**Kick-off: automatic tool changer for robots**

Small machine shops and integrators buy from our catalogue. Many run one robot on several jobs and unbolt its tool by hand. We will offer them an automatic tool changer worked by compressed air: one half stays on the wrist, the other on the tool. Plan for 400 sets a year.

What it must do:

- Carry a 50 kg tool. Locked, it is rated for 3,000 N axially, 600 N m in bending and 350 N m in torsion.
- Stay locked if the air fails with the tool overhead.
- Work on 4 to 6 bar, at 5 to 60 °C.
- Pass ten air lines, -1 to 6 bar, with G1/4 ports, each as free as a 4 mm bore.
- Pass sixteen electrical lines, 2 A each at 32 V, 16 A in all.
- Leave a 35 mm clear way through the centre.
- Accept the tool one way round only, and bring its centre back within 0.1 mm.
- Let the customer's own 3 mm, 24 V proximity sensors report "tool present" and "lock closed".

What it must fit:

- Wrist: ISO 9409-1-100-6-M8. Outside a radius of 75 mm, 30 mm behind the wrist face is free.
- Our existing tool plates: 50 mm spigot; five M8 on a 121 mm circle, evenly from the top; eight M6 on a 90 mm circle, at 35, 70, 110 and 145° to each side of the top; a 5 mm dowel at the top, 70 mm from the centre.
- At most 70 mm from wrist face to tool face, 200 mm wide and 270 mm high with line fittings, and 4 kg.

We are a machine shop working from stock, with no tooling for castings or mouldings. One fitter assembles, so any tool half must fit any robot half without shims or hand fitting.

# The design

**What pulls on the joint**

The tool weighs 50 × 9.81 = 490 N. The air lines also push the halves apart: with 15 mm sockets, ten lines at 6 bar give 10 × 177 mm² × 0.6 = 1,060 N. The lock should therefore clamp with more than 1,550 N.

Bending is the harder case. I plan five hooks at 61 mm radius. The squares of their distances from the tilt axis add up to 9,160 mm², so 600 N m puts 600,000 × 61 / 9,160 = 4.0 kN on the lowest hook.

The tool plates settle the diameter. Their dowel sits at radius 70, so a 150 mm disc leaves 2.5 mm outside its hole.

**A plate that turns, and a cylinder across the top**

One option is a ball lock with a ring piston around the centre. The 35 mm way and 3 mm of wall put the piston's inner rim at 41 mm. An area of 804 mm², that of a 32 mm bore, then needs a 52 mm outer rim, which makes a ring 5.5 mm wide with a sliding seal on each side. More force means pushing the ten air lines outward, and every seal is buried in the disc.

I choose a bayonet. Five headed pins on the tool pass through keyholes in a flat plate, which swings under their heads. The plate is 4.7 mm thick and leaves the centre free. The stack is a 12 mm bracket, a 21.5 mm disc, a 5 mm gap for the plate and another 21.5 mm disc: 60 mm.

The plate needs a lever and a push. A bought cylinder beside the lever would be too long. A body for 31 mm of stroke takes about 75 mm, the rod eye 20 and the rear pivot 15. Starting from the lever at 16 mm, that reaches 126 mm from the centre. With line fittings 90 mm out on the other side it makes 216 mm, and the limit is 200. So I lay a cylinder symmetrically across the top, 135 mm long. Two pistons share one slider, and a pin from its middle passes through an open slot into the lever's fork, 111 mm above the centre.

**How hard it clamps**

Behind each keyhole is a V-track with 30° sides that fits the cone under the pin's head. The track narrows to make a 5° ramp. A 32 mm bore gives 322 N at 4 bar and 482 N at 6, and a spring adds 32 N at the locked end. At 4 bar that is 354 × 111 / 61 = 644 N along the pin circle. With friction of 0.12 the ramp, the V and the plate's bearing take 0.087 + 0.139 + 0.097 = 0.323 of the clamp force, so the clamp is just under 2 kN. I expect about 1.6 kN after seal friction. A 25 mm bore would give 1.3 kN before seal friction, which is too little.

The ramp holds itself when friction exceeds 0.087 / (1.155 + 0.81) = 0.044, so greased steel keeps the tool without air. Opening takes 0.46 of the closing force: 236 N after locking at 6 bar, against 322 - 32 = 290 N at 4 bar.

The heads touch at 14° of swing and the lock is tight at about 14.5°; the plate could go to 16°. One degree lifts 0.093 mm. The four sizes that set the tight point, each held within 0.02 mm, move it by less than a degree, so no shims are needed. A 12° start to each track draws in a tool that stands off by 1.5 mm.

**Pins, hub and discs**

The pins are 420 stainless, turned from quenched and tempered bar, with head, cone and neck induction hardened and ground. The plate's rim can pry on the tool disc, so I allow 5.2 kN on the worst pin, an estimate still to be tested. In the 4.6 mm thread relief that is 5,200 / 16.6 = 313 MPa, against a yield of 600.

Torsion goes through the pin heads into hardened bushes in the robot disc. Two bushes locate, with 0.07 mm of play. Three have 0.12 mm and join in under load. If only two pins carried 350 N m, each would take 2.9 kN, and its 10 mm neck about 220 MPa. The pins stand at 36, 106 and 180°. Turned one place, at least one pin misses its bush by 2 mm, so the tool fits one way only.

The plate is 420 sheet, laser-cut, milled, hardened and ground. It turns on a hub and hangs behind the hub's lip. That lip carries the whole tool. I estimate 320 MPa in its root at 600 N m, again to be tested. That is too much for 6061, so the hub is 7075-T6 with a 1 mm root radius, hard anodised against the steel plate.

Both discs are 6061-T6, turned and then milled. A G1/4 port leaves about 4 mm of wall on each side of it, which sets their thickness. The bracket and cylinder are one piece milled from plate, with no joint between them.

**A cylinder open in the middle**

The slot is open to the air, so no seal may reach it. The seals come no nearer the centre than 21 mm, and the slot ends at 19.3. Acetal guide rings 66 mm apart carry the tilt from the offset pin: 514 N × 23 / 66 = 180 N. The drive pin is a bought 12.9 shoulder screw, sunk 10 mm into the slider so that its shoulder takes the bending, about 300 MPa at 6 bar.

**Air and wires**

Each line runs from a port through a radial duct and a floating nipple into a socket in the tool disc. The ports are milled flat at the bottom, because on the sloping floor that a drill leaves, the drill for the duct may walk. An O-ring seals the nipple radially, so the axial gap does not matter. The narrowest place is the half of the 6 mm duct left open past the nipple's end, about 14 mm². A 4 mm bore has 12.6.

Sixteen bought spring pins meet flat targets in two housings under the discs. Each cable enters through an M12 gland and ends in a crimped 16-pole plug. The cylinder's two M5 ports face backward, where 23 mm remains for fittings. The customer supplies a 5/2 valve that keeps its state without power.

**Assembly and service**

The left piston is screwed to the slider and pushed in; the right one is screwed on from its own end. Then come the spring, plugs and circlips. The robot half is built on the bench: bushes, greased plate, hub with nipples, sensor holders and contacts. The bracket goes on the wrist first. Five M8 screws then fix the robot half through access holes in the shut plate, and the drive pin goes in last. Removing these six screws frees the robot half for service.

**Check against the brief**

- From stock: met; nothing needs a casting or moulding tool. 400 a year: not shown until the machining and fitting hours are worked out.
- 50 kg: met for strength; the clamp is to be tested, and falls short in motion. For a tool hanging straight down, at 4 bar with all lines at 6, it is an estimated 1.6 kN against 1.55, which leaves 1 m/s² for robot acceleration. It needs a wider cylinder, still to be sized.
- 3,000 N, 600 N m, 350 N m: the pins hold a single load by calculation and the hub's lip by estimate; to be tested. Fatigue in the pins' thread relief and the lip's root, and the plate's stress beside its keyholes, must be worked out before release. Above the clamp force the faces part slightly and the joint loses stiffness, though the lock holds. At 4 bar with all lines at 6, bending does this at or before 0.54 kN × 49 mm = 26 N m, which is a 50 kg tool held level with its centre 54 mm out. This stays open: buyers must say what stiffness they need, and the cylinder be sized for that too.
- Locked without air: met by the ramp, with the spring behind it. Whether the spring also shuts an empty lock is to be tested: its 30 to 53 N is less than the 70 N of seal friction I assume under pressure. If it fails, the seals must change. Its fatigue margin is only about 1.02, so it needs a life test or regular replacement.
- 4 to 6 bar: to be tested. Opening at 4 bar after locking at 6 is the close case: with about 70 N of seal friction each way it needs 0.46 × 444 + 70 = 274 N of the 290. At a friction of 0.15 it would need 311 N and stay shut, so a steeper ramp must be worked out.
- 5 to 60 °C: met for the plate's bearing, whose 0.2 mm of play shrinks by 0.05; seals to be tested. So is a cold tool on a hot wrist: a difference of 25 °C takes up the 0.07 mm of play at the locating bushes. The range allows 55 °C, which needs 0.15 mm, so the bushes must be redrawn to allow it without loosening the centre.
- Ten lines: met by area; flow round the bends and vacuum to be tested. The robot half's two top ports face the cylinder, and one bottom port on each half faces the cable gland, so these need low elbow fittings. There are no shut-off valves, so lines must be vented before parting. Their 1,060 N would throw off a tool released under pressure, so safe parting is missed. Before the changer is sold it needs a tried interlock, at extra cost to the customer, that keeps air from the lock's opening port until all ten are empty. How it senses ten lines, at pressure or vacuum, and holds back the opening air has still to be worked out, and the model doesn't have it.
- Sixteen lines, 2 A each, 16 A in all: met by the contacts' rating; heating to be tested.
- Clear way: met, 40 mm.
- One way round: met. Return within 0.1 mm: met, 0.07 mm of play.
- Sensors: "tool present" met, as a sensor flush with the pocket's wall stands 0.2 mm from a pin's head, and 3 mm types usually reach 0.6; "lock closed" met in part. It comes at 12.5° of swing, 2° before the lock is tight, so it shows that the pins are hooked, not that they are clamped. The tight point can shift by more than the half degree in which the clamp builds up, so a pressure switch on the locking port must confirm the push. Whether both signals together prove the clamp has to be tested before release.
- Wrist and tool patterns: met, with a 63 mm pilot and six M8 on 100 mm, and the tool plates' recess and holes at the sizes asked. Room behind the wrist: met, the cylinder takes 7 mm.
- Size: met, 60 mm deep, 180 wide and 241.5 high.
- Mass: met. My budget is 3.1 kg; adding every piece and screw comes nearer 3.35.
- Any tool on any robot half, no shims or hand fitting: met for the lock's height and the contacts, not shown for the pins. Spacing errors of pins and bushes share the 0.07 mm of play with the heat, so their tolerances must be set and added up. Each contact tab sits on two dowels. With two round holes I would expect 7 to 8% to need easing, so one of the two holes in each disc is a slot, 0.5 mm longer than the dowel is thick, along the line between the dowels. That leaves 0.25 mm each way. With the distance between the dowels held within 0.05 mm in the disc and in the tab, the two differ by at most 0.1. The slot costs a little milling.

One more weak spot remains. Only the spring contacts, with 10 N, push the tool off against seal drag, estimated at 80 N and 160 N after standing, so the tool's rest must hold a light tool down.

design.py (build123d, millimetres) builds the pieces and their assembly, and ends with product, the parts list, where each made piece names the folder of its shop programs. Its other words: bodies: what moves as one, the first standing still; joins: how the copies of a body hold; joints: a tree, each at 0 in the pose drawn; after: joints that move first; flexible: thin and springy; stops: copies that meet at the end of a range; loops: pins that close a linkage; followers: pushed along until they touch; springs: their two ends; cables: drawn only; order: each copy with the way it comes from, and how far; show: about six seconds of the product at work; stands: false if it is held, hung or bolted down; mounted: what a wall, door or bench holds; comes_out: pulls right out; along: threaded on before the wire is fixed; part_of: the larger machine; carries: the load of its use; yearly: how many are made in a year; spec: the ratings, loads, sizes and flows of such a product; drives: what moves each axis; tools: tool points with their payload. Part 1 of 2:

FILE: design.py
"""Bayonet robot tool changer, size 150, with pneumatic actuator and 16-pole contact module.

The round pieces lie about their own Z, which points from the wrist to the tool, but in the tool disc and its pins toward the wrist; Y is up.
Angles run clockwise from the top, seen from the tool. Levels are distances from the wrist face.
"""
import math

from build123d import *

# Threads: major diameter -> pitch, tap drill, clearance hole, cap screw head, its counterbore, its key
METRIC = {
    2: (0.4, 1.6, 2.3, 3.8, 4.2, 1.5),
    2.5: (0.45, 2.05, 2.8, 4.5, 5, 2),
    3: (0.5, 2.5, 3.4, 5.5, 6, 2.5),
    5: (0.8, 4.2, 5.5, 8.5, 9, 4),
    6: (1, 5, 6.6, 10, 11, 5),
    8: (1.25, 6.8, 9, 13, 13.5, 6),
}
PITCH, CORE, CLEAR, HEAD, SINK, KEY = ({d: row[k] for d, row in METRIC.items()} for k in range(6))
POINT = math.tan(math.radians(31))  # rise of a 118 degree drill point

# Both discs
DISC_R, DISC_EDGE, MOUTH = 75, 0.4, 0.3  # ports and the holes in view are countersunk by MOUTH
TOOL_T = ROBOT_T = 21.5
BORE_R, CONE_END = 20, 10
RECESS_R, RECESS_DEPTH = 25, 4.7  # centring recess, 50 H7
FLAT_R, FOOT_R = 74.2, 73.5  # port flats, flat for the contact module
PORT_ANGLES = [18 + 36 * k for k in range(10)]
PORT_D, PORT_PITCH, PORT_CORE = 13.16, 1.337, 11.8  # G1/4 to ISO 228
PORT_Z = 10.7
PORT_THREAD, PORT_DEPTH = 10, 12.5
DUCT_D, DUCT_Z = 6, 8.2  # radial drilling, clear of the nipple's seal
MOUNT_ANGLES = [72 * k for k in range(5)]
MOUNT_M = 8
PIN_R, PIN_ANGLES = 61, [36, 106, 180, -106, -36]  # uneven, so that the tool fits one way only
DOWEL_D, DOWEL_DEPTH = 5, 8
FOOT_M, FOOT_X, FOOT_Z, FOOT_THREAD = 3, 7, 10, 6  # screws of the module's tab
PEG_D, PEG_L, PEG_OUT, PEG_HOLE, PEG_Z = 2.5, 6, 3, 3.5, 3.4  # its dowels
PEG_SLOT_L = 3  # one of the two in the disc sits in a slot, which takes up errors in their distance

# Tool disc
TOOL_EDGE = 0.8
TOOL_MOUNT_R, TOOL_SINK_D, TOOL_SINK_DEPTH = 60.5, 12.5, 8  # tapped M8; or an M6 on its washer goes in from the mating side
GRID_R, GRID_ANGLES = 45, [s * a for s in (1, -1) for a in (35, 70, 110, 145)]
GRID_M, GRID_THREAD = 6, 10
TOOL_DOWEL_R = 70
SOCKET_D, SOCKET_FLOOR, SOCKET_LEAD, SOCKET_ANGLE = 15, 5, 1.5, 20  # lead-in to ISO 3601-2

# Robot disc
ROBOT_MOUNT_R, ROBOT_SINK_D, ROBOT_SINK_DEPTH = 61, 16.5, 12.5
WASHER_BORE, WASHER_D, WASHER_T = 8.4, 16, 1.6  # ISO 7089; the lock plate keeps them in
ROBOT_DOWEL_R, DOWEL_L, DOWEL_OUT = 49, 16, 9
POCKET_D, POCKET_DEPTH = 18.3, 15.5  # clear of the pin, under its bush
DOWEL_GRIP = 0.02  # the holes that hold a dowel are reamed under size
RELIEF_IN, RELIEF_OUT, RELIEF_DEPTH = 28, 53, 3  # the wrist face bears outside the relief
RISER_D, RISER_FLOOR = 7, 7.5  # axial drilling under each nipple
FACE_RING, FACE_GROOVE_W, FACE_GROOVE_DEPTH = (10, 1.5), 2, 1.1
STOP_D, STOP_L, STOP_R, STOP_ANGLE, STOP_OUT = 4, 10, 70, 153, 4
DETENT_M, DETENT_L, DETENT_R, DETENT_ANGLE = 6, 14, 53, -134
DETENT_BALL, DETENT_STROKE, DIMPLE_D = 3.5, 1, 2.8

# Hub and nipples
JOURNAL_D, JOURNAL_PLAY = 94, 0.1  # plain bearing of the lock plate
HUB_T, HUB_SUNK, LIP_R, LIP_EDGE, LIP_PLAY = 15, 6, 51, 1.7, 0.2  # its lip holds the lock plate
LIP_ROOT = 1  # the lip carries the whole tool, so its root is rounded and the hub is 7075
HUB_M, HUB_SCREW_L, HUB_SCREW_R, HUB_SINK_DEPTH = 5, 20, 41, 5.5
HUB_ANGLES = [36 * k for k in range(10)]
HUB_DOWEL_R = 26
NIPPLE_R, NIPPLE_D, NIPPLE_OUT, NIPPLE_BORE = 35, 14.9, 9.4, 7.5
NIPPLE_HOLE = 15.2  # each nipple floats and finds its socket
NIPPLE_NOSE, NIPPLE_TIP_D = 2.2, 12.4
COLLAR_D, COLLAR_T, COLLAR_SEAT_D, COLLAR_SEAT_DEPTH = 16.7, 2.9, 17, 3
NIPPLE_RING, NIPPLE_GROOVE_D, NIPPLE_RING_OUT = (11.5, 2), 11.6, 3.6  # greased, and still tight with the nipple at one side of its socket
GROOVE_W = 2.6  # for 2 mm cord
NIPPLE_L = HUB_T + NIPPLE_OUT - (COLLAR_SEAT_DEPTH - COLLAR_T)
NIPPLE_RING_Z = NIPPLE_L - NIPPLE_OUT + NIPPLE_RING_OUT

# Lock plate; its angles are those of the shut position, at the end of the swing
PLATE_T, PLATE_PLAY, SWING = 4.7, 0.15, 16  # it runs against the hub's lip, and its play lies behind it
PLATE_BORE, PLATE_EDGE = 94.1, 1  # still free on the aluminium hub at 60 C; the chamfer clears the lip's root
LEVER_R, LEVER_HEAD_R, LEVER_BLEND = 105, 13.3, 15
FORK_W, FORK_ROOT, FORK_TIP = 6.15, 108.5, 3
KEY_WIDE, KEY_NARROW = 19.2, 11.8
# Each keyhole has a V-track that fits the cone under the pin's head and narrows, so that the head climbs a self-locking ramp.
CONE, RAMP, SEAT_R, TRACK_DEPTH = 30, 5, 8.5, 2.5
TOUCH, TIGHT = 14, 14.5  # degrees of swing at which the heads touch, and clamp
LEAD_RAMP, LEAD_START, LEAD_END = 12, 3, 7  # a steeper start draws in a tool that stands off by 1.5
ACCESS_D, STOP_SLOT_W = 14, 5  # the stop pin ends the swing only when there is no actuator
WINDOW_R, WINDOW_L, WINDOW_W = 77.4, 7, 4.2
NOTCH_R, NOTCH_ANGLE = 2.3, 35.5
SIGNAL, BLIND_W, BLIND_DEPTH, BLIND_CORNER = 12.5, 8, 1.5, 2.2  # a recess keeps the lever out of the lock sensor's range until this swing
CONE_SLOPE = math.tan(math.radians(CONE))
DIMPLE_ANGLES = [DETENT_ANGLE + SWING - a for a in (0, TIGHT)]  # detents, open and locked

# Locking pin, from quenched and tempered bar (yield 600 MPa), and its bush in the robot disc
PIN_M, PIN_SUNK, PIN_SHORT = 6, 10, 1
NECK_D, NECK_PLAY, PIN_HEAD_D = 10, 0.02, 17.9
PIN_L, PIN_NOSE, PIN_TIP_D, PIN_EDGE = 28.5, 5.5, 14, 0.6
PIN_RELIEF_D, PIN_RELIEF_W, PIN_ROOT = 4.6, 2, 1
PIN_KEY, PIN_KEY_DEPTH, PIN_PILOT_D, PIN_PILOT_DEPTH = 5.1, 5, 5.2, 7
PIN_SHOULDER = TOOL_T - PIN_SUNK
PIN_THREAD_L = PIN_SHOULDER - PIN_SHORT
BUSH_D, BUSH_L, BUSH_SUNK, BUSH_GRIP, BUSH_EDGE = 21, 4, 0.1, 0.03, 0.4
LOCATING_BORE, LOCATING_ANGLES = 18, [106, -106]  # pressed in, these two leave the heads 0.07 of play, for pitch errors and a warm wrist
CARRYING_BORE, CARRYING_ANGLES = 18.05, [a for a in PIN_ANGLES if a not in LOCATING_ANGLES]  # these join in under torque

# Actuator body
BRACKET_T = 12
SPIGOT_H, SPIGOT_PLAY = 3, 0.07  # centres the robot disc
# The wrist face fits a flange ISO 9409-1-100-6-M8; the robot's six low-head screws (DIN 7984) go in before the robot disc
WRIST_M, WRIST_R, WRIST_ANGLES, WRIST_SINK_DEPTH = 8, 50, [30 + 60 * k for k in range(6)], 5.5
PILOT_D, PILOT_PLAY, PILOT_H, WRIST_PIN_D = 63, 0.06, 4, 8
WRIST_RECESS_D, WRIST_RECESS_DEPTH = 57, 7
MOUNT_SCREW_L = 22
NECK_W, NECK_LOW_R, NECK_TOP_R = 90, 10, 8
EYE_D, EYE_X, EYE_Y = 20, 26.7, 80.5
ARM, BARREL_Z = 111, 13  # the cylinder's axis
BARREL_L, BARREL_W, BARREL_EDGE, BARREL_BACK_EDGE = 135, 40, 9, 7.5
CYLINDER_D, CLIP_BORE = 32, 34
PLUG_SEAT_D, THROAT_D, THROAT_L, SEAL_LEAD = 33.6, 32.8, 2.4, 30  # steps take the seals untouched past circlip groove and air port
SLOT_L, SLOT_W = 38.6, 7.5
SWITCH_D, SWITCH_MOUTH, SWITCH_SUNK = 4.2, 3, 2.2  # 4 mm C-slot for the switches that report open and locked
SWITCH_L, SWITCH_DEPTH = 45, 3  # it is drilled from both ends, and only its mouth runs through
SWITCH_FACE = (BARREL_W - BARREL_BACK_EDGE) / math.sqrt(2)
AIR_M, AIR_X, AIR_DROP, AIR_THREAD, AIR_D, AIR_DEPTH = 5, 57, 13.5, 5, 2, 14  # ports at the back
CLIP_T, CLIP_GROOVE_D, CLIP_GROOVE_W, CLIP_EDGE = 1.5, 35.7, 1.6, 2.2  # DIN 472, 34 mm
CLIP_LUG, CLIP_B, CLIP_HOLE, CLIP_GAP, CLIP_TURN = 5.4, 3.3, 2.5, 7.8, 47

# Inside the cylinder
STROKE = round(2 * ARM * math.tan(math.radians(SWING / 2)), 1)
PLUG_D, PLUG_T, PLUG_EDGE, PLUG_RING, PLUG_GROOVE_D = 33.5, 5.5, 0.2, (29, 2), 30.1
BUMPER_D, BUMPER_T, BUMPER_SEAT_D, BUMPER_SUNK = 12, 4, 12.2, 3
# Without air a spring in the left chamber keeps the ramps tight, with 30 N or more
SPRING_D, SPRING_WIRE, SPRING_COILS, SPRING_FREE = 24, 1.6, 8, 94
SPRING_SEAT_D, SPRING_IN_PLUG, SPRING_IN_PISTON = 25.5, 2.5, 19.5  # the coils widen as they are pressed
PISTON_KEY = 12  # each piston is screwed on from its own end, so that no seal crosses the slot
SLIDER_D, SLIDER_L, SLIDER_FLAT, SLIDER_FLAT_L = 24, 34, 11, 14
STUD_M, STUD_L, STUD_RELIEF_D, STUD_RELIEF_W = 6, 16.5, 4.6, 2
MAGNET_D, MAGNET_BORE, MAGNET_T, MAGNET_PLAY = 20, 10, 3, 0.1
PISTON_D, PISTON_NOSE = 31.5, 1.2  # only its guide ring and its seal touch the bore
GUIDE_GROOVE_D, GUIDE_GROOVE_W, GUIDE_BACK = 28.9, 4, 8.5
GUIDE_T, GUIDE_W, GUIDE_GAP = 1.5, 3.9, 1.5  # split guide ring for a bore of 32
PISTON_RING, PISTON_GROOVE_D, PISTON_RING_BACK = (28, 2), 28.5, 3.7
PISTON_THREAD, PISTON_HOLE = 18.1, 19.7
DRIVE_D, DRIVE_L, DRIVE_M, DRIVE_THREAD, DRIVE_HEAD, DRIVE_HEAD_H = 6, 25, 5, 9.5, 10, 4.5  # ISO 7379
DRIVE_SUNK, DRIVE_PLAY = 10, 0.02  # its shoulder, not its thread, carries the bending
DRIVE_SEAT = SLIDER_FLAT - DRIVE_SUNK
PLUG_OUT = BARREL_L / 2 - CLIP_EDGE - CLIP_GROOVE_W
PLUG_IN = PLUG_OUT - PLUG_T
PISTON_L = PLUG_IN - (BUMPER_T - BUMPER_SUNK) - STROKE / 2 - SLIDER_L / 2
SPRING_L = SPRING_IN_PLUG + BUMPER_T - BUMPER_SUNK + SPRING_IN_PISTON
LOCKED = round(STROKE / 2 + ARM * math.tan(math.radians(TIGHT - SWING / 2)), 1)  # the stroke with a tool on

# Holders for 3 mm inductive sensors
SENSOR_D = 3
TOOL_SENSOR_ANGLE, TOOL_SENSOR_Z, SENSOR_HOLE_D = -36, 14.7, 3.6  # it looks at the head of a locking pin
CLAMP_LEFT, CLAMP_RIGHT, CLAMP_TOP, CLAMP_FRONT, CLAMP_BACK = -7.6, 3.4, 83.3, 4.8, -10.2
CLAMP_ROUND, CLAMP_BACK_ROUND, CLAMP_EDGE, CLAMP_CORNER, CLAMP_SLIT = 3, 2, 1, 0.8, 0.5
CLAMP_M, CLAMP_SINK_DEPTH, CLAMP_SCREW_Z, CLAMP_SCREW_L = 2.5, 3.2, -5.7, 10
PINCH_X, PINCH_Y, PINCH_L = -4, 79.2, 6
PINCH_THREAD = CLAMP_SINK_DEPTH + PINCH_L + 0.6
LOCK_SENSOR_ANGLE, LOCK_SENSOR_Z, LOCK_SENSOR_X = 4.5, 14, 4  # it sees the lever only in the last two degrees before the lock is tight
SENSOR_WAY_D = 4  # its tail and lead pass through the bracket's neck
HOLDER_W, HOLDER_NOSE_W, HOLDER_FRONT, HOLDER_SHOULDER, HOLDER_BACK = 14, 6.6, 6.5, 1.5, -6.5
HOLDER_TOP, HOLDER_WING, TONGUE_W, TONGUE_FLOOR = 80.5, 76.3, 7, 74
TONGUE_PLAY, SENSOR_BED = 0.1, SENSOR_D - 0.2  # the sensor stands proud of its bed
HOLDER_M, HOLDER_SCREW_L, HOLDER_THREAD = 3, 11, 6

# Contact module
BOX_W, BOX_T, BOX_TOP, BOX_BOTTOM, BOX_GAP = 43, 17.8, -80, -110.5, 0.5
BOX_TOP_W, BOX_SHOULDER, BOX_EDGE, BOX_BEVEL = 30, -89, 0.8, 0.4
ENTRY_D, ENTRY_PITCH, ENTRY_CORE, ENTRY_Y = 12, 1.5, 10.5, -99.8  # M12 x 1.5 to EN 60423
ROOM_W, ROOM_H, ROOM_DEPTH, ROOM_CORNER = 28, 15, 16, 3.2
REBATE_TOP, REBATE_BOTTOM, BOARD_PLAY, INSERT_PLAY = -82, -108.8, 0.15, 0.05  # the insert locates the contacts
FIELD_Y, FIELD_PITCH, FIELD_ROW = -99.5, 3, 4.6  # two rows of eight
INSERT_T, INSERT_HOLE, INSERT_SINK_DEPTH, TRENCH_W, TRENCH_DEPTH = 3.5, 2.1, 2.1, 5, 1.8
BOARD_T, CONTACT_HOLE, WIRE_D = 1.6, 1.5, 0.9
POLE_PITCH, POLE_HOLE, POLE_D, POLE_L = 2, 0.85, 0.6, 3  # Hirose DF11, 16 poles, between the rows
HEADER_L, HEADER_W, HEADER_H, HEADER_WALL, HEADER_FLOOR, HEADER_KEY, MATED_H = 18, 5, 5, 0.5, 1.2, 3, 7.2
BOARD_M, BOARD_SCREW_L, BOARD_SCREW_X, BOARD_SCREW_Y, BOARD_THREAD = 2, 8, 10.3, -88.3, 5.8
JACKET_D, JACKET_START, CORE_CIRCLE = 7, -4, 2.5
CONTACT_D, CONTACT_TAIL_D, TIP_D, TIP_STROKE = 2, 1.3, 1, 1
TAB_W, TAB_LEG_T, TAB_TOE_T, TAB_FOOT_L, TAB_KNEE, TAB_TOE = 22, 5.2, 2.8, 8.6, -81, -89.3
TAB_M, TAB_SCREW_L, TAB_SCREW_X, TAB_SCREW_Y, TAB_SEAT, TAB_THREAD = 2.5, 6, 6.5, -85.2, 1.6, 5.5
FOOT_SCREW_L, FOOT_SINK_DEPTH = 8, 3.4
PEG_Y, PEG_PLAY = -82.2, 0.02  # the housing slides up onto a third dowel, against the tab's foot
CONTACTS = [((k - 3.5) * FIELD_PITCH, FIELD_Y + s * FIELD_ROW) for s in (1, -1) for k in range(8)]
POLES = [((k - 3.5) * POLE_PITCH, s * POLE_PITCH / 2) for s in (1, -1) for k in range(8)]
BOARD_SCREWS = [(s * BOARD_SCREW_X, BOARD_SCREW_Y) for s in (-1, 1)]
TAB_SCREWS = [(s * TAB_SCREW_X, TAB_SCREW_Y) for s in (-1, 1)]
REBATE_DEPTH = INSERT_T + BOARD_T

# Bought fittings
FITTING_THREAD, FITTING_FLANGE_D, FITTING_HEX, FITTING_HEX_TOP, FITTING_SEAL_T = 7, 16.2, 14, 6.4, 0.6
FITTING_D, FITTING_H, FITTING_TIP, TUBE_D, ORIFICE_D = 11.6, 13, 15.8, 6, 4.5
TOOL_FITTINGS, ROBOT_FITTINGS = (90, -90), (54, -126)
GLAND_THREAD, GLAND_HEX, GLAND_HEX_TOP, GLAND_NUT, GLAND_DOME, GLAND_H, GLAND_BORE = 7, 15, 6, 8.5, 15, 21, 7
BLANK_D, BLANK_T, BLANK_THREAD = 15, 1.8, 6

# Levels
ROBOT_FACE = BRACKET_T + ROBOT_T
HUB_LEVEL = ROBOT_FACE - HUB_SUNK
PLATE_LEVEL = ROBOT_FACE + PLATE_PLAY
JOURNAL_L = HUB_SUNK + PLATE_PLAY + PLATE_T
STACK = 60
HUB_ROOM_DEPTH = TOOL_T - (STACK - HUB_LEVEL - HUB_T)  # the tool disc bears on the hub
PIN_NECK_L = STACK - PIN_SHOULDER - PLATE_LEVEL - (SEAT_R - (NECK_D - NECK_PLAY) / 2) * CONE_SLOPE
PIN_LAND_Z = PIN_NECK_L + (PIN_HEAD_D - NECK_D + NECK_PLAY) / 2 * CONE_SLOPE
SENSOR_R = HOLDER_TOP - SENSOR_BED + SENSOR_D / 2  # the lock sensor's axis
MIDDLE = (BRACKET_T + STACK) / 2
CENTRE_Z = -BOX_BOTTOM
TAB_SCREW_Z, TAB_PEG_Z = (STACK - z - (MIDDLE + BOX_GAP / 2 + BOX_T) for z in (FOOT_Z, PEG_Z))

UP, DOWN = (Align.CENTER, Align.CENTER, Align.MIN), (Align.CENTER, Align.CENTER, Align.MAX)


def polar(r, angle):
    return r * math.sin(math.radians(angle)), r * math.cos(math.radians(angle))


def ring(r, angles, z=0):
    return [(*polar(r, a), z) for a in angles]


def clocked(angle):
    return Rot(0, 0, -angle)


def radial(angle, r, z, x=0):
    """A place on the rim, with Z pointing outward."""
    return clocked(angle) * Location((x, r, z), (-90, 0, 0))


def underside(points):
    return [Location(p, (180, 0, 0)) for p in points]


def section(*points):
    """Half section of a round piece, as (radius, z)."""
    with BuildSketch(Plane.XZ) as half:
        Polygon(*points, align=None)
    return half.sketch


def hole(*steps, point=True):
    """A stepped hole down from z = 0, as (diameter, depth) from the mouth; it ends in the drill's point, or flat."""
    wall, top = [], 0
    for d, depth in steps:
        wall += [(d / 2, -top), (d / 2, -depth)]
        top = depth
    with BuildPart() as cutter:
        revolve(section((0, 0), *wall, (0, -top - point * POINT * steps[-1][0] / 2)), Axis.Z)
    return cutter.part


def seat(d, depth, lead, angle=45):
    """A flat-bottomed bore with a lead-in, which is lead long and stands at an angle to the axis."""
    with BuildPart() as cutter:
        revolve(section((0, 0), (d / 2 + lead * math.tan(math.radians(angle)), 0), (d / 2, -lead), (d / 2, -depth), (0, -depth)), Axis.Z)
    return cutter.part


def countersink(d):
    return seat(d, 2 * MOUTH, MOUTH)


def seal_lead(wide, narrow):
    """The length of the lead-in between two steps of the cylinder."""
    return (wide - narrow) / 2 / math.tan(math.radians(SEAL_LEAD))


def drill_depth(m, thread):
    return round(thread + 2 * PITCH[m], 1)


def tapped(m, thread):
    return hole((m, thread), (CORE[m], drill_depth(m, thread)))


def arc_slot(r, start, end, width):
    with BuildSketch() as slot:
        with BuildLine() as line:
            CenterArc((0, 0), r, 90 - start, start - end)
        SlotArc(line.line.edge(), width)
    return slot.sketch


def disc_profile(thickness, room_r, room_depth, edge):
    """Half section of a disc from its outer face (z = 0), with the room for the hub in its mating face."""
    floor, e = thickness - room_depth, DISC_EDGE
    return [(RECESS_R + e, 0), (DISC_R - edge, 0), (DISC_R, edge), (DISC_R, thickness - e), (DISC_R - e, thickness),
            (room_r + e, thickness), (room_r, thickness - e), (room_r, floor), (BORE_R + e, floor), (BORE_R, floor - e),
            (BORE_R, CONE_END), (RECESS_R, RECESS_DEPTH), (RECESS_R, e)]


def disc_peg_slot():
    with BuildSketch() as outline:
        SlotOverall(PEG_SLOT_L, PEG_D + PEG_PLAY)
    return outline.sketch


def disc(thickness, room_r, room_depth, edge=DISC_EDGE):
    """What both discs share: bore, centring recess, flats, ten ports and the holes for the contact module."""
    with BuildPart() as blank:
        revolve(section(*disc_profile(thickness, room_r, room_depth, edge)), Axis.Z)
        with Locations(*[radial(a, FLAT_R, thickness / 2) for a in PORT_ANGLES], radial(180, FOOT_R, thickness / 2)):
            Box(32, 2 * thickness, 3, align=UP, mode=Mode.SUBTRACT)
        with Locations(*[radial(a, FLAT_R, PORT_Z) for a in PORT_ANGLES]):
            add(hole((PORT_D, PORT_THREAD), (PORT_CORE, PORT_DEPTH), point=False), mode=Mode.SUBTRACT)  # milled flat, so that the duct's drill starts square
            add(countersink(PORT_D), mode=Mode.SUBTRACT)
        with Locations(*[radial(a, FLAT_R, DUCT_Z) for a in PORT_ANGLES]):
            add(hole((DUCT_D, FLAT_R - NIPPLE_R - 1)), mode=Mode.SUBTRACT)
        with Locations(*[radial(180, FOOT_R, FOOT_Z, s * FOOT_X) for s in (-1, 1)]):
            add(tapped(FOOT_M, FOOT_THREAD), mode=Mode.SUBTRACT)
        with Locations(radial(180, FOOT_R, PEG_Z, -FOOT_X)):
            add(hole((PEG_D, PEG_HOLE)), mode=Mode.SUBTRACT)
        extrude(radial(180, FOOT_R, PEG_Z, FOOT_X) * disc_peg_slot(), amount=-PEG_HOLE, mode=Mode.SUBTRACT)
    return blank.part


def tool_face_holes():
    return [(MOUNT_M, ring(TOOL_MOUNT_R, MOUNT_ANGLES)), (GRID_M, ring(GRID_R, GRID_ANGLES)), (PIN_M, ring(PIN_R, PIN_ANGLES)), (DOWEL_D, ring(TOOL_DOWEL_R, [0]))]


def make_tool_disc():
    floor = TOOL_T - HUB_ROOM_DEPTH
    with BuildPart() as tool:
        add(disc(TOOL_T, LIP_R + LIP_PLAY, HUB_ROOM_DEPTH, TOOL_EDGE))
        with Locations(*ring(NIPPLE_R, PORT_ANGLES, floor)):  # sockets for the nipples
            add(seat(SOCKET_D, floor - SOCKET_FLOOR, SOCKET_LEAD, SOCKET_ANGLE), mode=Mode.SUBTRACT)
        with Locations(*ring(PIN_R, PIN_ANGLES, TOOL_T)):  # locking pins
            add(seat(NECK_D, PIN_SUNK, DISC_EDGE), mode=Mode.SUBTRACT)
            Hole(PIN_M / 2, TOOL_T)
        with Locations(*ring(TOOL_MOUNT_R, MOUNT_ANGLES, TOOL_T)):  # the tool is bolted here
            CounterBoreHole(MOUNT_M / 2, TOOL_SINK_D / 2, TOOL_SINK_DEPTH, TOOL_T)
        with Locations(*underside(ring(GRID_R, GRID_ANGLES))):
            add(tapped(GRID_M, GRID_THREAD), mode=Mode.SUBTRACT)
        with Locations(*underside(ring(TOOL_DOWEL_R, [0]))):
            add(hole((DOWEL_D, DOWEL_DEPTH)), mode=Mode.SUBTRACT)
        for d, places in tool_face_holes():
            with Locations(*underside(places)):
                add(countersink(d), mode=Mode.SUBTRACT)
    return tool.part


def make_robot_disc():
    floor = ROBOT_T - HUB_SUNK
    with BuildPart() as robot:
        add(disc(ROBOT_T, JOURNAL_D / 2, HUB_SUNK))
        with Locations(*ring(NIPPLE_R, PORT_ANGLES, floor)):  # air comes up under each nipple
            add(hole((RISER_D, floor - RISER_FLOOR)), mode=Mode.SUBTRACT)
        with BuildSketch(Plane.XY.offset(floor)):
            with Locations(*ring(NIPPLE_R, PORT_ANGLES)):
                Circle((sum(FACE_RING) + FACE_GROOVE_W) / 2)
                Circle((sum(FACE_RING) - FACE_GROOVE_W) / 2, mode=Mode.SUBTRACT)
        extrude(amount=-FACE_GROOVE_DEPTH, mode=Mode.SUBTRACT)
        with Locations(*ring(PIN_R, PIN_ANGLES, ROBOT_T)):  # the pins' heads enter bushes here
            add(seat(BUSH_D, BUSH_L + BUSH_SUNK, MOUTH), mode=Mode.SUBTRACT)
            Hole(POCKET_D / 2, POCKET_DEPTH)
        with Locations(*ring(ROBOT_MOUNT_R, MOUNT_ANGLES, ROBOT_T)):
            CounterBoreHole(CLEAR[MOUNT_M] / 2, ROBOT_SINK_D / 2, ROBOT_SINK_DEPTH, ROBOT_T)
        with Locations(*underside(ring(HUB_SCREW_R, HUB_ANGLES))):
            add(hole((SINK[HUB_M], HUB_SINK_DEPTH), (CLEAR[HUB_M], floor)), mode=Mode.SUBTRACT)
        with Locations(*underside(ring(ROBOT_DOWEL_R, [0]))):
            add(hole((DOWEL_D - DOWEL_GRIP, DOWEL_OUT + 1)), mode=Mode.SUBTRACT)
        with BuildSketch():
            Circle(RELIEF_OUT)
            Circle(RELIEF_IN, mode=Mode.SUBTRACT)
        extrude(amount=RELIEF_DEPTH, mode=Mode.SUBTRACT)
        with Locations((0, HUB_DOWEL_R, floor), (*polar(STOP_R, STOP_ANGLE), ROBOT_T)):
            add(hole((STOP_D - DOWEL_GRIP, STOP_L - STOP_OUT + 1)), mode=Mode.SUBTRACT)
        with Locations(*ring(DETENT_R, [DETENT_ANGLE], ROBOT_T)):
            Hole(DETENT_M / 2, ROBOT_T)
        with Locations(radial(TOOL_SENSOR_ANGLE, DISC_R, TOOL_SENSOR_Z)):  # tool sensor and its holder's screw
            add(hole((SENSOR_HOLE_D, DISC_R - PIN_R - POCKET_D / 2 + 1)), mode=Mode.SUBTRACT)
        with Locations(radial(TOOL_SENSOR_ANGLE, DISC_R, TOOL_SENSOR_Z + CLAMP_SCREW_Z)):
            add(hole((CLAMP_M, DISC_R - PIN_R - POCKET_D / 2 + 1)), mode=Mode.SUBTRACT)
        with Locations(radial(LOCK_SENSOR_ANGLE, TONGUE_FLOOR, LOCK_SENSOR_Z)):  # groove and screw of the lock sensor's holder
            Box(TONGUE_W, 2 * ROBOT_T, 3, align=UP, mode=Mode.SUBTRACT)
            add(tapped(HOLDER_M, HOLDER_THREAD), mode=Mode.SUBTRACT)
    return robot.part


def hub_profile():
    r, e = (JOURNAL_D - JOURNAL_PLAY) / 2, DISC_EDGE
    return [(BORE_R + e, 0), (r - e, 0), (r, e), (r, JOURNAL_L), (LIP_R, JOURNAL_L), (LIP_R, HUB_T - LIP_EDGE),
            (LIP_R - LIP_EDGE, HUB_T), (BORE_R + e, HUB_T), (BORE_R, HUB_T - e), (BORE_R, e)]


def make_hub():
    with BuildPart() as hub:
        revolve(section(*hub_profile()), Axis.Z)
        fillet(hub.edges().filter_by(GeomType.CIRCLE).filter_by_position(Axis.Z, JOURNAL_L - 0.01, JOURNAL_L + 0.01).sort_by(SortBy.RADIUS)[0], LIP_ROOT)
        with Locations(*underside(ring(NIPPLE_R, PORT_ANGLES))):  # the nipples go in from behind
            add(hole((COLLAR_SEAT_D, COLLAR_SEAT_DEPTH), (NIPPLE_HOLE, HUB_T)), mode=Mode.SUBTRACT)
        with Locations(*ring(HUB_SCREW_R, HUB_ANGLES, HUB_T)):
            Hole(HUB_M / 2, HUB_T)
        with Locations(*underside(ring(HUB_DOWEL_R, [0]))):
            add(hole((STOP_D, STOP_OUT + 2)), mode=Mode.SUBTRACT)
    return hub.part


def plate_outline():
    """Rim and forked lever; the lever stands along Y."""
    with BuildSketch() as outline:
        Circle(DISC_R)
        with Locations((0, LEVER_R)):
            Circle(LEVER_HEAD_R)
        a, b = DISC_R + LEVER_BLEND, LEVER_HEAD_R + LEVER_BLEND  # one arc blends rim and head on each side
        y = (a * a - b * b + LEVER_R ** 2) / (2 * LEVER_R)
        x = math.sqrt(a * a - y * y)
        Polygon((0, 0), (x, y), (0, LEVER_R), (-x, y), align=None)
        with Locations((x, y), (-x, y)):
            Circle(LEVER_BLEND, mode=Mode.SUBTRACT)
        SlotCenterPoint((0, FORK_ROOT + 10), (0, FORK_ROOT), FORK_W, mode=Mode.SUBTRACT)
        fillet(outline.vertices().group_by(Axis.Y)[-1], FORK_TIP)
    return outline.sketch


def keyhole():
    """A keyhole whose narrow end lies on Y."""
    with BuildSketch() as key:
        add(arc_slot(PIN_R, 0, SWING, KEY_NARROW))
        with Locations(polar(PIN_R, SWING)):
            Circle(KEY_WIDE / 2)
    return key.sketch


def track_widths(ramp, start, end, at, width):
    """Half widths of a V-track at the start, middle and end of a part of the swing, as (swing, half width); it is width wide at the swing at."""
    return [(a, width + math.radians(at - a) * PIN_R * math.tan(math.radians(ramp)) / CONE_SLOPE) for a in (start, (start + end) / 2, end)]


def tracks():
    """The ramp and its steeper start, each with its angle."""
    main = track_widths(RAMP, LEAD_START, SWING, TOUCH, SEAT_R)
    knee = track_widths(RAMP, LEAD_END, SWING, TOUCH, SEAT_R)[0][1]
    return [(RAMP, main), (LEAD_RAMP, track_widths(LEAD_RAMP, LEAD_START, LEAD_END + 2, LEAD_END, knee))]


def track_outline(ramp, widths, depth=0):
    """A tapering arc slot with round ends: the edge of a V-track at a depth under the plate's back."""
    lean = math.degrees(math.asin(math.tan(math.radians(ramp)) / CONE_SLOPE))

    def point(swing, width, way):
        return Vector(polar(PIN_R, SWING - swing)) + Vector(polar(width - depth / CONE_SLOPE, SWING - swing + way))

    outer, inner = ([point(*w, way) for w in widths] for way in (-lean, 180 + lean))
    with BuildSketch() as outline:
        with BuildLine():
            ThreePointArc(*outer)
            ThreePointArc(outer[-1], point(*widths[-1], -90), inner[-1])
            ThreePointArc(*reversed(inner))
            ThreePointArc(inner[0], point(*widths[0], 90), outer[0])
        make_face()
    return outline.sketch


def track(ramp, widths):
    with BuildPart() as cutter:
        loft([track_outline(ramp, widths), Pos(0, 0, TRACK_DEPTH) * track_outline(ramp, widths, TRACK_DEPTH)], ruled=True)
    return cutter.part


def blind():
    """The recess in the lever's back; its edge passes the lock sensor's axis at the swing SIGNAL."""
    with BuildSketch() as outline:
        with Locations(clocked(LOCK_SENSOR_ANGLE - SIGNAL + SWING / 2) * Pos(LOCK_SENSOR_X, SENSOR_R)):
            RectangleRounded(2 * BLIND_W, BLIND_W, BLIND_CORNER, align=(Align.MIN, Align.CENTER))
    return outline.sketch


def on_plate(angles):
    """Angles of the shut position, counted from the lever."""
    return [a - SWING / 2 for a in angles]


def make_lock_plate():
    keyholes = [clocked(a) for a in on_plate(PIN_ANGLES)]
    window, notch, stop = on_plate([LOCK_SENSOR_ANGLE, NOTCH_ANGLE, STOP_ANGLE])
    with BuildPart() as plate:
        with BuildSketch():
            add(plate_outline())
            Circle(PLATE_BORE / 2, mode=Mode.SUBTRACT)
            with Locations(*keyholes):
                add(keyhole(), mode=Mode.SUBTRACT)
            with Locations(*ring(ROBOT_MOUNT_R, on_plate(MOUNT_ANGLES))):
                Circle(ACCESS_D / 2, mode=Mode.SUBTRACT)
            add(arc_slot(STOP_R, stop, stop + SWING, STOP_SLOT_W), mode=Mode.SUBTRACT)
            with Locations(polar(WINDOW_R, window)):
                SlotOverall(WINDOW_L, WINDOW_W, rotation=90 - window, mode=Mode.SUBTRACT)
            with Locations(polar(DISC_R, notch)):
                Circle(NOTCH_R, mode=Mode.SUBTRACT)
        extrude(amount=PLATE_T)
        chamfer(plate.faces().sort_by(Axis.Z)[-1].inner_wires().sort_by(SortBy.LENGTH)[-1].edges(), PLATE_EDGE)
        for ramp, widths in tracks():
            with Locations(*keyholes):
                add(track(ramp, widths), mode=Mode.SUBTRACT)
        extrude(blind(), amount=BLIND_DEPTH, mode=Mode.SUBTRACT)
        with Locations(*ring(DETENT_R, on_plate(DIMPLE_ANGLES))):
            Cone(DIMPLE_D / 2, 0, DIMPLE_D / 2, align=UP, mode=Mode.SUBTRACT)
    return plate.part


def make_locking_pin():
    """z = 0 is the shoulder, which bottoms in the tool disc; the cone under the head is ground from it."""
    neck, head = (NECK_D - NECK_PLAY) / 2, PIN_HEAD_D / 2
    with BuildPart() as pin:
        revolve(section((0, -PIN_THREAD_L), (PIN_M / 2 - PIN_EDGE, -PIN_THREAD_L), (PIN_M / 2, PIN_EDGE - PIN_THREAD_L),
                        (PIN_M / 2, -PIN_RELIEF_W), (PIN_RELIEF_D / 2, -PIN_RELIEF_W), (PIN_RELIEF_D / 2, 0),
                        (neck - PIN_EDGE, 0), (neck, PIN_EDGE), (neck, PIN_NECK_L), (head, PIN_LAND_Z),
                        (head, PIN_L - PIN_NOSE), (PIN_TIP_D / 2, PIN_L), (0, PIN_L)), Axis.Z)
        fillet(pin.edges().filter_by(GeomType.CIRCLE).filter_by_position(Axis.Z, PIN_NECK_L - 0.01, PIN_NECK_L + 0.01), PIN_ROOT)
        with Locations((0, 0, PIN_L)):
            add(hole((PIN_PILOT_D, PIN_PILOT_DEPTH)), mode=Mode.SUBTRACT)
        with BuildSketch(Plane.XY.offset(PIN_L)):
            RegularPolygon(PIN_KEY / 2, 6, major_radius=False)
        extrude(amount=-PIN_KEY_DEPTH, mode=Mode.SUBTRACT)
    return pin.part


def bush(bore):
    with BuildPart() as sleeve:
        Cylinder((BUSH_D + BUSH_GRIP) / 2, BUSH_L, align=UP)
        Hole(bore / 2)
        chamfer(sleeve.edges().filter_by(GeomType.CIRCLE), BUSH_EDGE)
    return sleeve.part


def make_locating_bush():
    return bush(LOCATING_BORE)


def make_carrying_bush():
    return bush(CARRYING_BORE)


def make_air_nipple():
    r, low, high = NIPPLE_D / 2, NIPPLE_RING_Z - GROOVE_W / 2, NIPPLE_RING_Z + GROOVE_W / 2
    with BuildPart() as nipple:
        revolve(section((NIPPLE_BORE / 2, 0), (COLLAR_D / 2, 0), (COLLAR_D / 2, COLLAR_T), (r, COLLAR_T), (r, low),
                        (NIPPLE_GROOVE_D / 2, low), (NIPPLE_GROOVE_D / 2, high), (r, high), (r, NIPPLE_L - NIPPLE_NOSE),
                        (NIPPLE_TIP_D / 2, NIPPLE_L), (NIPPLE_BORE / 2 + DISC_EDGE, NIPPLE_L), (NIPPLE_BORE / 2, NIPPLE_L - DISC_EDGE)), Axis.Z)
    return nipple.part


def bracket_outline():
    with BuildSketch() as outline:
        Circle(DISC_R)
        Rectangle(NECK_W, ARM, align=(Align.CENTER, Align.MIN))
        with Locations((0, ARM)):
            Rectangle(BARREL_L, BARREL_W)
        neck = outline.vertices().filter_by(lambda v: abs(abs(v.X) - NECK_W / 2) < 0.01).group_by(Axis.Y)
        fillet(neck[0], NECK_LOW_R)
        fillet(outline.vertices().filter_by(lambda v: abs(abs(v.X) - NECK_W / 2) < 0.01).group_by(Axis.Y)[-1], NECK_TOP_R)
    return outline.sketch


def sensor_way():
    return (clocked(LOCK_SENSOR_ANGLE) * Pos(LOCK_SENSOR_X, SENSOR_R)).position


def make_actuator_body():
    """Bracket, neck and cylinder are one piece; z = 0 is the wrist face."""
    h, front, back = BARREL_W / 2, BARREL_EDGE, BARREL_BACK_EDGE
    barrel = Plane((0, ARM, BARREL_Z), x_dir=(0, 1, 0), z_dir=(1, 0, 0))
    spigot, pilot, e = RECESS_R - SPIGOT_PLAY / 2, (PILOT_D - PILOT_PLAY) / 2, DISC_EDGE
    with BuildPart() as body:
        with BuildSketch():
            add(bracket_outline())
            with Locations((0, ARM)):
                Rectangle(2 * DISC_R, 2 * BARREL_W, align=(Align.CENTER, Align.MIN), mode=Mode.SUBTRACT)
            with Locations((EYE_X, EYE_Y), (-EYE_X, EYE_Y)):
                Circle(EYE_D / 2, mode=Mode.SUBTRACT)
            with Locations(sensor_way()):
                Circle(SENSOR_WAY_D / 2, mode=Mode.SUBTRACT)
        extrude(amount=BRACKET_T)
        with BuildSketch(barrel):
            Polygon((-h, -h), (h - back, -h), (h, back - h), (h, h - front), (h - front, h), (front - h, h), (-h, h - front), align=None)
            with Locations(Rot(0, 0, -45) * Pos(SWITCH_FACE - SWITCH_DEPTH, 0)):
                Rectangle(SWITCH_D, SWITCH_MOUTH, align=(Align.MIN, Align.CENTER), mode=Mode.SUBTRACT)
        extrude(amount=BARREL_L / 2, both=True)
        with Locations(*[barrel.location * Pos(*polar(SWITCH_FACE - SWITCH_SUNK, 135), s * BARREL_L / 2) * Rot(90 - s * 90, 0, 0) for s in (-1, 1)]):
            add(hole((SWITCH_D, SWITCH_L)), mode=Mode.SUBTRACT)
        revolve(section((0, BRACKET_T), (spigot, BRACKET_T), (spigot, BRACKET_T + SPIGOT_H - e), (spigot - e, BRACKET_T + SPIGOT_H), (0, BRACKET_T + SPIGOT_H)), Axis.Z)
        revolve(section((0, 0), (0, -PILOT_H), (pilot - e, -PILOT_H), (pilot, e - PILOT_H), (pilot, 0)), Axis.Z)
        with Locations(*underside([(0, 0, -PILOT_H)])):
            add(seat(WRIST_RECESS_D, PILOT_H + WRIST_RECESS_DEPTH, e), mode=Mode.SUBTRACT)
            Hole(BORE_R, PILOT_H + BRACKET_T + SPIGOT_H)
        with Locations(barrel.location, barrel.location * Rot(180, 0, 0)):  # mouth, circlip groove, plug seat, throat and bore
            with Locations((0, 0, BARREL_L / 2)):
                add(seat(CLIP_BORE, BARREL_L / 2 - PLUG_OUT, e), mode=Mode.SUBTRACT)
            with Locations((0, 0, PLUG_OUT)):
                Cylinder(CLIP_GROOVE_D / 2, CLIP_GROOVE_W, align=UP, mode=Mode.SUBTRACT)
                add(seat(PLUG_SEAT_D, PLUG_T, seal_lead(CLIP_BORE, PLUG_SEAT_D), SEAL_LEAD), mode=Mode.SUBTRACT)
            with Locations((0, 0, PLUG_IN - THROAT_L)):
                Cylinder(THROAT_D / 2, THROAT_L, align=UP, mode=Mode.SUBTRACT)
                add(seat(CYLINDER_D, BARREL_L / 2, seal_lead(THROAT_D, CYLINDER_D), SEAL_LEAD), mode=Mode.SUBTRACT)
        with BuildSketch(Plane.XY.offset(BARREL_Z)):  # slot for the drive pin
            with Locations((0, ARM)):
                SlotOverall(SLOT_L, SLOT_W)
        extrude(amount=h, mode=Mode.SUBTRACT)
        chamfer(body.faces().sort_by(Axis.Z)[-1].inner_wires()[0].edges(), e)
        with Locations(*underside([(s * AIR_X, ARM - AIR_DROP, BARREL_Z - h) for s in (-1, 1)])):
            add(tapped(AIR_M, AIR_THREAD), mode=Mode.SUBTRACT)
            add(hole((AIR_D, AIR_DEPTH)), mode=Mode.SUBTRACT)
        with Locations(*ring(ROBOT_MOUNT_R, MOUNT_ANGLES, BRACKET_T)):
            Hole(MOUNT_M / 2, BRACKET_T)
        with Locations((0, ROBOT_DOWEL_R, BRACKET_T)):
            add(hole((DOWEL_D, DOWEL_DEPTH)), mode=Mode.SUBTRACT)
        with Locations(*ring(WRIST_R, WRIST_ANGLES, BRACKET_T)):  # screws and pin of the robot's flange
            CounterBoreHole(CLEAR[WRIST_M] / 2, SINK[WRIST_M] / 2, WRIST_SINK_DEPTH, BRACKET_T)
        with Locations((0, -WRIST_R, BRACKET_T)):
            Hole(WRIST_PIN_D / 2, BRACKET_T)
    return body.part


def make_slider():
    end, e = SLIDER_L / 2, DISC_EDGE
    stud, tip = end + STUD_RELIEF_W, end + STUD_L
    half = [(SLIDER_D / 2, end - e), (SLIDER_D / 2 - e, end), (STUD_RELIEF_D / 2, end), (STUD_RELIEF_D / 2, stud),
            (STUD_M / 2, stud), (STUD_M / 2, tip - 2 * e), (STUD_M / 2 - 2 * e, tip), (0, tip)]
    with BuildPart() as slider:
        revolve(section(*[(r, -z) for r, z in reversed(half)], *half), Axis.Z)
        with Locations(radial(0, SLIDER_FLAT, 0)):  # seat of the drive pin
            Box(SLIDER_D, SLIDER_FLAT_L, SLIDER_D, align=UP, mode=Mode.SUBTRACT)
            add(seat(DRIVE_D, DRIVE_SUNK, e), mode=Mode.SUBTRACT)
            Hole(DRIVE_M / 2, SLIDER_D)
    return slider.part


def make_piston():
    """The guide ring beside the seal carries the side load of the drive pin, and keeps the seal centred."""
    r, ring_z, guide_z = PISTON_D / 2, PISTON_L - PISTON_RING_BACK, PISTON_L - GUIDE_BACK
    low, high = ring_z - GROOVE_W / 2, ring_z + GROOVE_W / 2
    near, far = guide_z - GUIDE_GROOVE_W / 2, guide_z + GUIDE_GROOVE_W / 2
    with BuildPart() as piston:
        revolve(section((0, 0), (r - DISC_EDGE, 0), (r, DISC_EDGE), (r, near), (GUIDE_GROOVE_D / 2, near), (GUIDE_GROOVE_D / 2, far), (r, far),
                        (r, low), (PISTON_GROOVE_D / 2, low), (PISTON_GROOVE_D / 2, high),
                        (r, high), (r, PISTON_L - PISTON_NOSE), (r - PISTON_NOSE, PISTON_L), (0, PISTON_L)), Axis.Z)
        with Locations(*underside([(0, 0, 0)])):
            add(hole((MAGNET_D + 2 * MAGNET_PLAY, MAGNET_T + MAGNET_PLAY), (STUD_M, PISTON_THREAD), (CORE[STUD_M], PISTON_HOLE), point=False), mode=Mode.SUBTRACT)
        with BuildSketch(Plane.XY.offset(PISTON_L)):  # room for the spring, round the hexagon for the socket wrench
            Circle(SPRING_SEAT_D / 2)
            RegularPolygon(PISTON_KEY / 2, 6, major_radius=False, mode=Mode.SUBTRACT)
        extrude(amount=-SPRING_IN_PISTON, mode=Mode.SUBTRACT)
    return piston.part


def make_end_plug():
    r, low, high, e = PLUG_D / 2, (PLUG_T - GROOVE_W) / 2, (PLUG_T + GROOVE_W) / 2, PLUG_EDGE
    with BuildPart() as plug:
        revolve(section((0, 0), (r - e, 0), (r, e), (r, low), (PLUG_GROOVE_D / 2, low), (PLUG_GROOVE_D / 2, high), (r, high), (r, PLUG_T), (0, PLUG_T)), Axis.Z)
        with Locations(*underside([(0, 0, 0)])):
            add(hole((SPRING_SEAT_D, SPRING_IN_PLUG), (BUMPER_SEAT_D, BUMPER_SUNK), point=False), mode=Mode.SUBTRACT)
    return plug.part


def make_lock_spring():
    with BuildPart() as spring:
        Cylinder(SPRING_D / 2, SPRING_L, align=UP)
        Hole(SPRING_D / 2 - SPRING_WIRE)
    return spring.part

def clamp_outline():
    with BuildSketch() as outline:
        with Locations((CLAMP_LEFT, CLAMP_TOP)):
            Rectangle(CLAMP_RIGHT - CLAMP_LEFT, CLAMP_TOP - FOOT_R, align=(Align.MIN, Align.MAX))
        for side, radius in ((0, CLAMP_ROUND), (-1, CLAMP_EDGE)):
            fillet(outline.vertices().group_by(Axis.Y)[-1].sort_by(Axis.X)[side], radius)
        Circle(DISC_R, mode=Mode.SUBTRACT)
    return outline.sketch


def clamp_plan():
    """Seen from above: X across, Y toward the wrist."""
    with BuildSketch() as outline:
        with Locations((CLAMP_LEFT, -CLAMP_FRONT)):
            RectangleRounded(CLAMP_RIGHT - CLAMP_LEFT, CLAMP_FRONT - CLAMP_BACK, CLAMP_CORNER, align=(Align.MIN, Align.MIN))
    return outline.sketch


def make_tool_sensor_holder():
    """A slit clamp that saddles the rim; the sensor stands along Y."""
    with BuildPart() as holder:
        extrude(Plane.XY.offset(CLAMP_BACK) * clamp_outline(), amount=CLAMP_FRONT - CLAMP_BACK)
        extrude(radial(0, CLAMP_TOP, 0) * clamp_plan(), amount=FOOT_R - CLAMP_TOP, mode=Mode.INTERSECT)
        with BuildSketch(Plane.ZY) as side:
            with Locations((CLAMP_BACK, CLAMP_TOP)):
                Rectangle(CLAMP_FRONT - CLAMP_BACK, CLAMP_TOP - FOOT_R, align=(Align.MIN, Align.MAX))
            fillet(side.vertices().group_by(Axis.Y)[-1].sort_by(Axis.X)[0], CLAMP_BACK_ROUND)
        extrude(amount=-2 * CLAMP_LEFT, both=True, mode=Mode.INTERSECT)
        with Locations(radial(0, CLAMP_TOP, 0)):
            add(hole((SENSOR_D, CLAMP_TOP - FOOT_R)), mode=Mode.SUBTRACT)
            add(countersink(SENSOR_D), mode=Mode.SUBTRACT)
        with Locations(radial(0, CLAMP_TOP, CLAMP_SCREW_Z)):
            add(hole((SINK[CLAMP_M], CLAMP_SINK_DEPTH), (CLEAR[CLAMP_M], CLAMP_TOP - FOOT_R)), mode=Mode.SUBTRACT)
            add(countersink(SINK[CLAMP_M]), mode=Mode.SUBTRACT)
        with Locations((PINCH_X, PINCH_Y, CLAMP_FRONT)):
            add(hole((SINK[CLAMP_M], CLAMP_SINK_DEPTH), (CLEAR[CLAMP_M], CLAMP_FRONT), point=False), mode=Mode.SUBTRACT)
            add(tapped(CLAMP_M, PINCH_THREAD), mode=Mode.SUBTRACT)
            add(countersink(SINK[CLAMP_M]), mode=Mode.SUBTRACT)
        with Locations((0, PINCH_Y, 0)):
            Box(-2 * CLAMP_LEFT, -2 * CLAMP_LEFT, CLAMP_SLIT, align=(Align.MAX, Align.CENTER, Align.CENTER), mode=Mode.SUBTRACT)
    return holder.part


def holder_outline():
    w, n = HOLDER_W / 2, HOLDER_NOSE_W / 2
    with BuildSketch() as outline:
        Polygon((-w, -HOLDER_BACK), (-w, -HOLDER_SHOULDER), (-n, -HOLDER_FRONT), (n, -HOLDER_FRONT), (w, -HOLDER_SHOULDER), (w, -HOLDER_BACK), align=None)
        fillet(outline.vertices(), CLAMP_EDGE)
    return outline.sketch


def make_lock_sensor_holder():
    """Its tongue lies in the rim's groove (z = 0); the screw's washer holds the sensor in its bed."""
    top = HOLDER_TOP - TONGUE_FLOOR
    with BuildPart() as holder:
        extrude(holder_outline(), amount=top)
        with Locations(*[(s * (TONGUE_W - TONGUE_PLAY + HOLDER_W) / 2, 0, 0) for s in (-1, 1)]):
            Box(HOLDER_W, 2 * HOLDER_W, HOLDER_WING - TONGUE_FLOOR, align=UP, mode=Mode.SUBTRACT)
        with BuildSketch(Plane.XZ):
            with Locations((LOCK_SENSOR_X, top - SENSOR_BED + SENSOR_D)):
                SlotCenterToCenter(SENSOR_D, SENSOR_D, rotation=90)
        extrude(amount=HOLDER_W, both=True, mode=Mode.SUBTRACT)
        with Locations((0, 0, top)):
            Hole(CLEAR[HOLDER_M] / 2, top)
    return holder.part


def housing_outline():
    w, t = BOX_W / 2, BOX_TOP_W / 2
    with BuildSketch() as outline:
        Polygon((-w, BOX_BOTTOM), (w, BOX_BOTTOM), (w, BOX_SHOULDER), (t, BOX_TOP), (-t, BOX_TOP), (-w, BOX_SHOULDER), align=None)
        fillet(outline.vertices().group_by(Axis.Y)[0], BOX_EDGE)
    return outline.sketch


def rebate(play=0):
    with BuildSketch() as outline:
        with Locations((0, (REBATE_TOP + REBATE_BOTTOM) / 2)):
            RectangleRounded(ROOM_W - 2 * play, REBATE_TOP - REBATE_BOTTOM - 2 * play, ROOM_CORNER)
    return outline.sketch


def peg_slot():
    with BuildSketch() as outline:
        SlotCenterPoint((0, BOX_TOP), (0, PEG_Y - DISC_EDGE), PEG_D + PEG_PLAY)
    return outline.sketch


def make_contact_housing():
    """One housing serves both halves; z = 0 is its mating face."""
    with BuildPart() as housing:
        extrude(housing_outline(), amount=BOX_T)
        chamfer(housing.edges().filter_by(Axis.Z, reverse=True), BOX_BEVEL)
        extrude(rebate(), amount=REBATE_DEPTH, mode=Mode.SUBTRACT)
        with BuildSketch():  # room for the wires
            with Locations((0, FIELD_Y)):
                RectangleRounded(ROOM_W, ROOM_H, ROOM_CORNER)
        extrude(amount=ROOM_DEPTH, mode=Mode.SUBTRACT)
        with Locations((0, ENTRY_Y, BOX_T / 2)):
            Cylinder(ENTRY_D / 2, BOX_W, rotation=(0, 90, 0), mode=Mode.SUBTRACT)
        with Locations(*underside([(*p, REBATE_DEPTH) for p in BOARD_SCREWS])):
            add(tapped(BOARD_M, BOARD_THREAD), mode=Mode.SUBTRACT)
        with Locations(*[(*p, BOX_T) for p in TAB_SCREWS]):
            add(tapped(TAB_M, TAB_THREAD), mode=Mode.SUBTRACT)
        extrude(Pos(0, 0, BOX_T) * peg_slot(), amount=-PEG_HOLE, mode=Mode.SUBTRACT)
    return housing.part


def make_contact_insert():
    with BuildPart() as insert:
        extrude(rebate(INSERT_PLAY), amount=INSERT_T)
        with Locations(*[(*p, INSERT_T) for p in CONTACTS]):
            Hole(INSERT_HOLE / 2, INSERT_T)
        with Locations((0, FIELD_Y, INSERT_T)):  # room for the socket's solder joints
            Box(ROOM_W, TRENCH_W, TRENCH_DEPTH, align=DOWN, mode=Mode.SUBTRACT)
        with Locations(*underside([(*p, 0) for p in BOARD_SCREWS])):
            add(hole((SINK[BOARD_M], INSERT_SINK_DEPTH), (CLEAR[BOARD_M], INSERT_T)), mode=Mode.SUBTRACT)
    return insert.part


def make_contact_board():
    with BuildPart() as board:
        extrude(rebate(BOARD_PLAY), amount=BOARD_T)
        for points, d in ((CONTACTS, CONTACT_HOLE), ([(x, FIELD_Y + y) for x, y in POLES], POLE_HOLE), (BOARD_SCREWS, CLEAR[BOARD_M])):
            with Locations(*[(*p, BOARD_T) for p in points]):
                Hole(d / 2, BOARD_T)
    return board.part


def tab_outline():
    with BuildSketch() as outline:
        Polygon((-TAB_FOOT_L, -FOOT_R), (-TAB_FOOT_L, BOX_TOP), (0, BOX_TOP), (0, TAB_TOE), (TAB_TOE_T, TAB_TOE), (TAB_LEG_T, TAB_KNEE), (TAB_LEG_T, -FOOT_R), align=None)
        fillet(outline.vertices().group_by(Axis.Y)[0].sort_by(Axis.X)[-1], BOX_EDGE)
    return outline.sketch


def tab_pegs():
    """Two dowels point to the disc, and one to the housing."""
    return [*[radial(0, -FOOT_R, TAB_PEG_Z, s * FOOT_X) for s in (-1, 1)], *underside([(0, PEG_Y, 0)])]


def make_module_tab():
    """An angle between the disc's flat and the housing, whose back lies on z = 0."""
    with BuildPart() as tab:
        extrude(Plane.ZY * tab_outline(), amount=TAB_W / 2, both=True)
        with Locations(*[(*p, TAB_LEG_T) for p in TAB_SCREWS]):
            add(hole((SINK[TAB_M], TAB_LEG_T - TAB_SEAT), (CLEAR[TAB_M], TAB_LEG_T)), mode=Mode.SUBTRACT)
        with Locations(*[radial(180, -BOX_TOP, TAB_SCREW_Z, s * FOOT_X) for s in (-1, 1)]):
            add(hole((SINK[FOOT_M], FOOT_SINK_DEPTH), (CLEAR[FOOT_M], -BOX_TOP - FOOT_R)), mode=Mode.SUBTRACT)
        with Locations(*tab_pegs()):
            add(hole((PEG_D - DOWEL_GRIP, PEG_HOLE)), mode=Mode.SUBTRACT)
    return tab.part


# Bought parts

def make_cap_screw(m, length):
    with BuildPart() as screw:
        tip, e = 0.12 * m if m < 5 else 0.6, 0.09 * m
        revolve(section((0, -length), (m / 2 - tip, -length), (m / 2, tip - length), (m / 2, 0), (HEAD[m] / 2, 0), (HEAD[m] / 2, m - e), (HEAD[m] / 2 - e, m), (0, m)), Axis.Z)
        with BuildSketch(Plane.XY.offset(m)):
            RegularPolygon(KEY[m] / 2, 6, major_radius=False)
        extrude(amount=-0.55 * m, mode=Mode.SUBTRACT)
    return screw.part


def make_holder_screw():
    with BuildPart() as screw:
        revolve(section((0, -HOLDER_SCREW_L), (1.15, -HOLDER_SCREW_L), (1.5, 0.35 - HOLDER_SCREW_L), (1.5, 0), (4.5, 0), (4.5, 1.8), (3.1, 1.8), (3.1, 3), (0, 3)), Axis.Z)
        with BuildSketch(Plane.XY.offset(3)):
            RegularPolygon(5.5 / 2, 6, major_radius=False)
        extrude(amount=2.2)
    return screw.part


def make_drive_pin():
    r, top = (DRIVE_D - DRIVE_PLAY) / 2, DRIVE_L + DRIVE_HEAD_H
    with BuildPart() as pin:
        revolve(section((0, -DRIVE_THREAD), (2, -DRIVE_THREAD), (DRIVE_M / 2, 0.5 - DRIVE_THREAD), (DRIVE_M / 2, -2.4), (1.93, -2.4), (1.93, 0), (r, 0), (r, DRIVE_L),
                        (DRIVE_HEAD / 2, DRIVE_L), (DRIVE_HEAD / 2, top - 0.5), (DRIVE_HEAD / 2 - 0.5, top), (0, top)), Axis.Z)
        with BuildSketch(Plane.XY.offset(top)):
            RegularPolygon(1.5, 6, major_radius=False)
        extrude(amount=-2.4, mode=Mode.SUBTRACT)
    return pin.part


def make_dowel(d, length):
    with BuildPart() as dowel:
        Cylinder(d / 2, length, align=UP)
        chamfer(dowel.edges().filter_by(GeomType.CIRCLE), d / 10)
    return dowel.part


def make_washer():
    with BuildPart() as washer:
        Cylinder(WASHER_D / 2, WASHER_T, align=UP)
        Hole(WASHER_BORE / 2)
    return washer.part


def make_o_ring(bore, cord):
    with BuildPart() as seal:
        Torus((bore + cord) / 2, cord / 2)
    return seal.part


def make_guide_ring():
    with BuildPart() as guide:
        Cylinder(GUIDE_GROOVE_D / 2 + GUIDE_T, GUIDE_W)
        Hole(GUIDE_GROOVE_D / 2)
        Box(GUIDE_GROOVE_D, GUIDE_GAP, GUIDE_W, align=(Align.MIN, Align.CENTER, Align.CENTER), mode=Mode.SUBTRACT)
    return guide.part


def make_magnet():
    with BuildPart() as magnet:
        Cylinder(MAGNET_D / 2, MAGNET_T, align=UP)
        Hole(MAGNET_BORE / 2)
        fillet(magnet.edges().filter_by(GeomType.CIRCLE), 0.3)
    return magnet.part


def make_bumper():
    with BuildPart() as bumper:
        Cylinder(BUMPER_D / 2, BUMPER_T, align=DOWN)
    return bumper.part
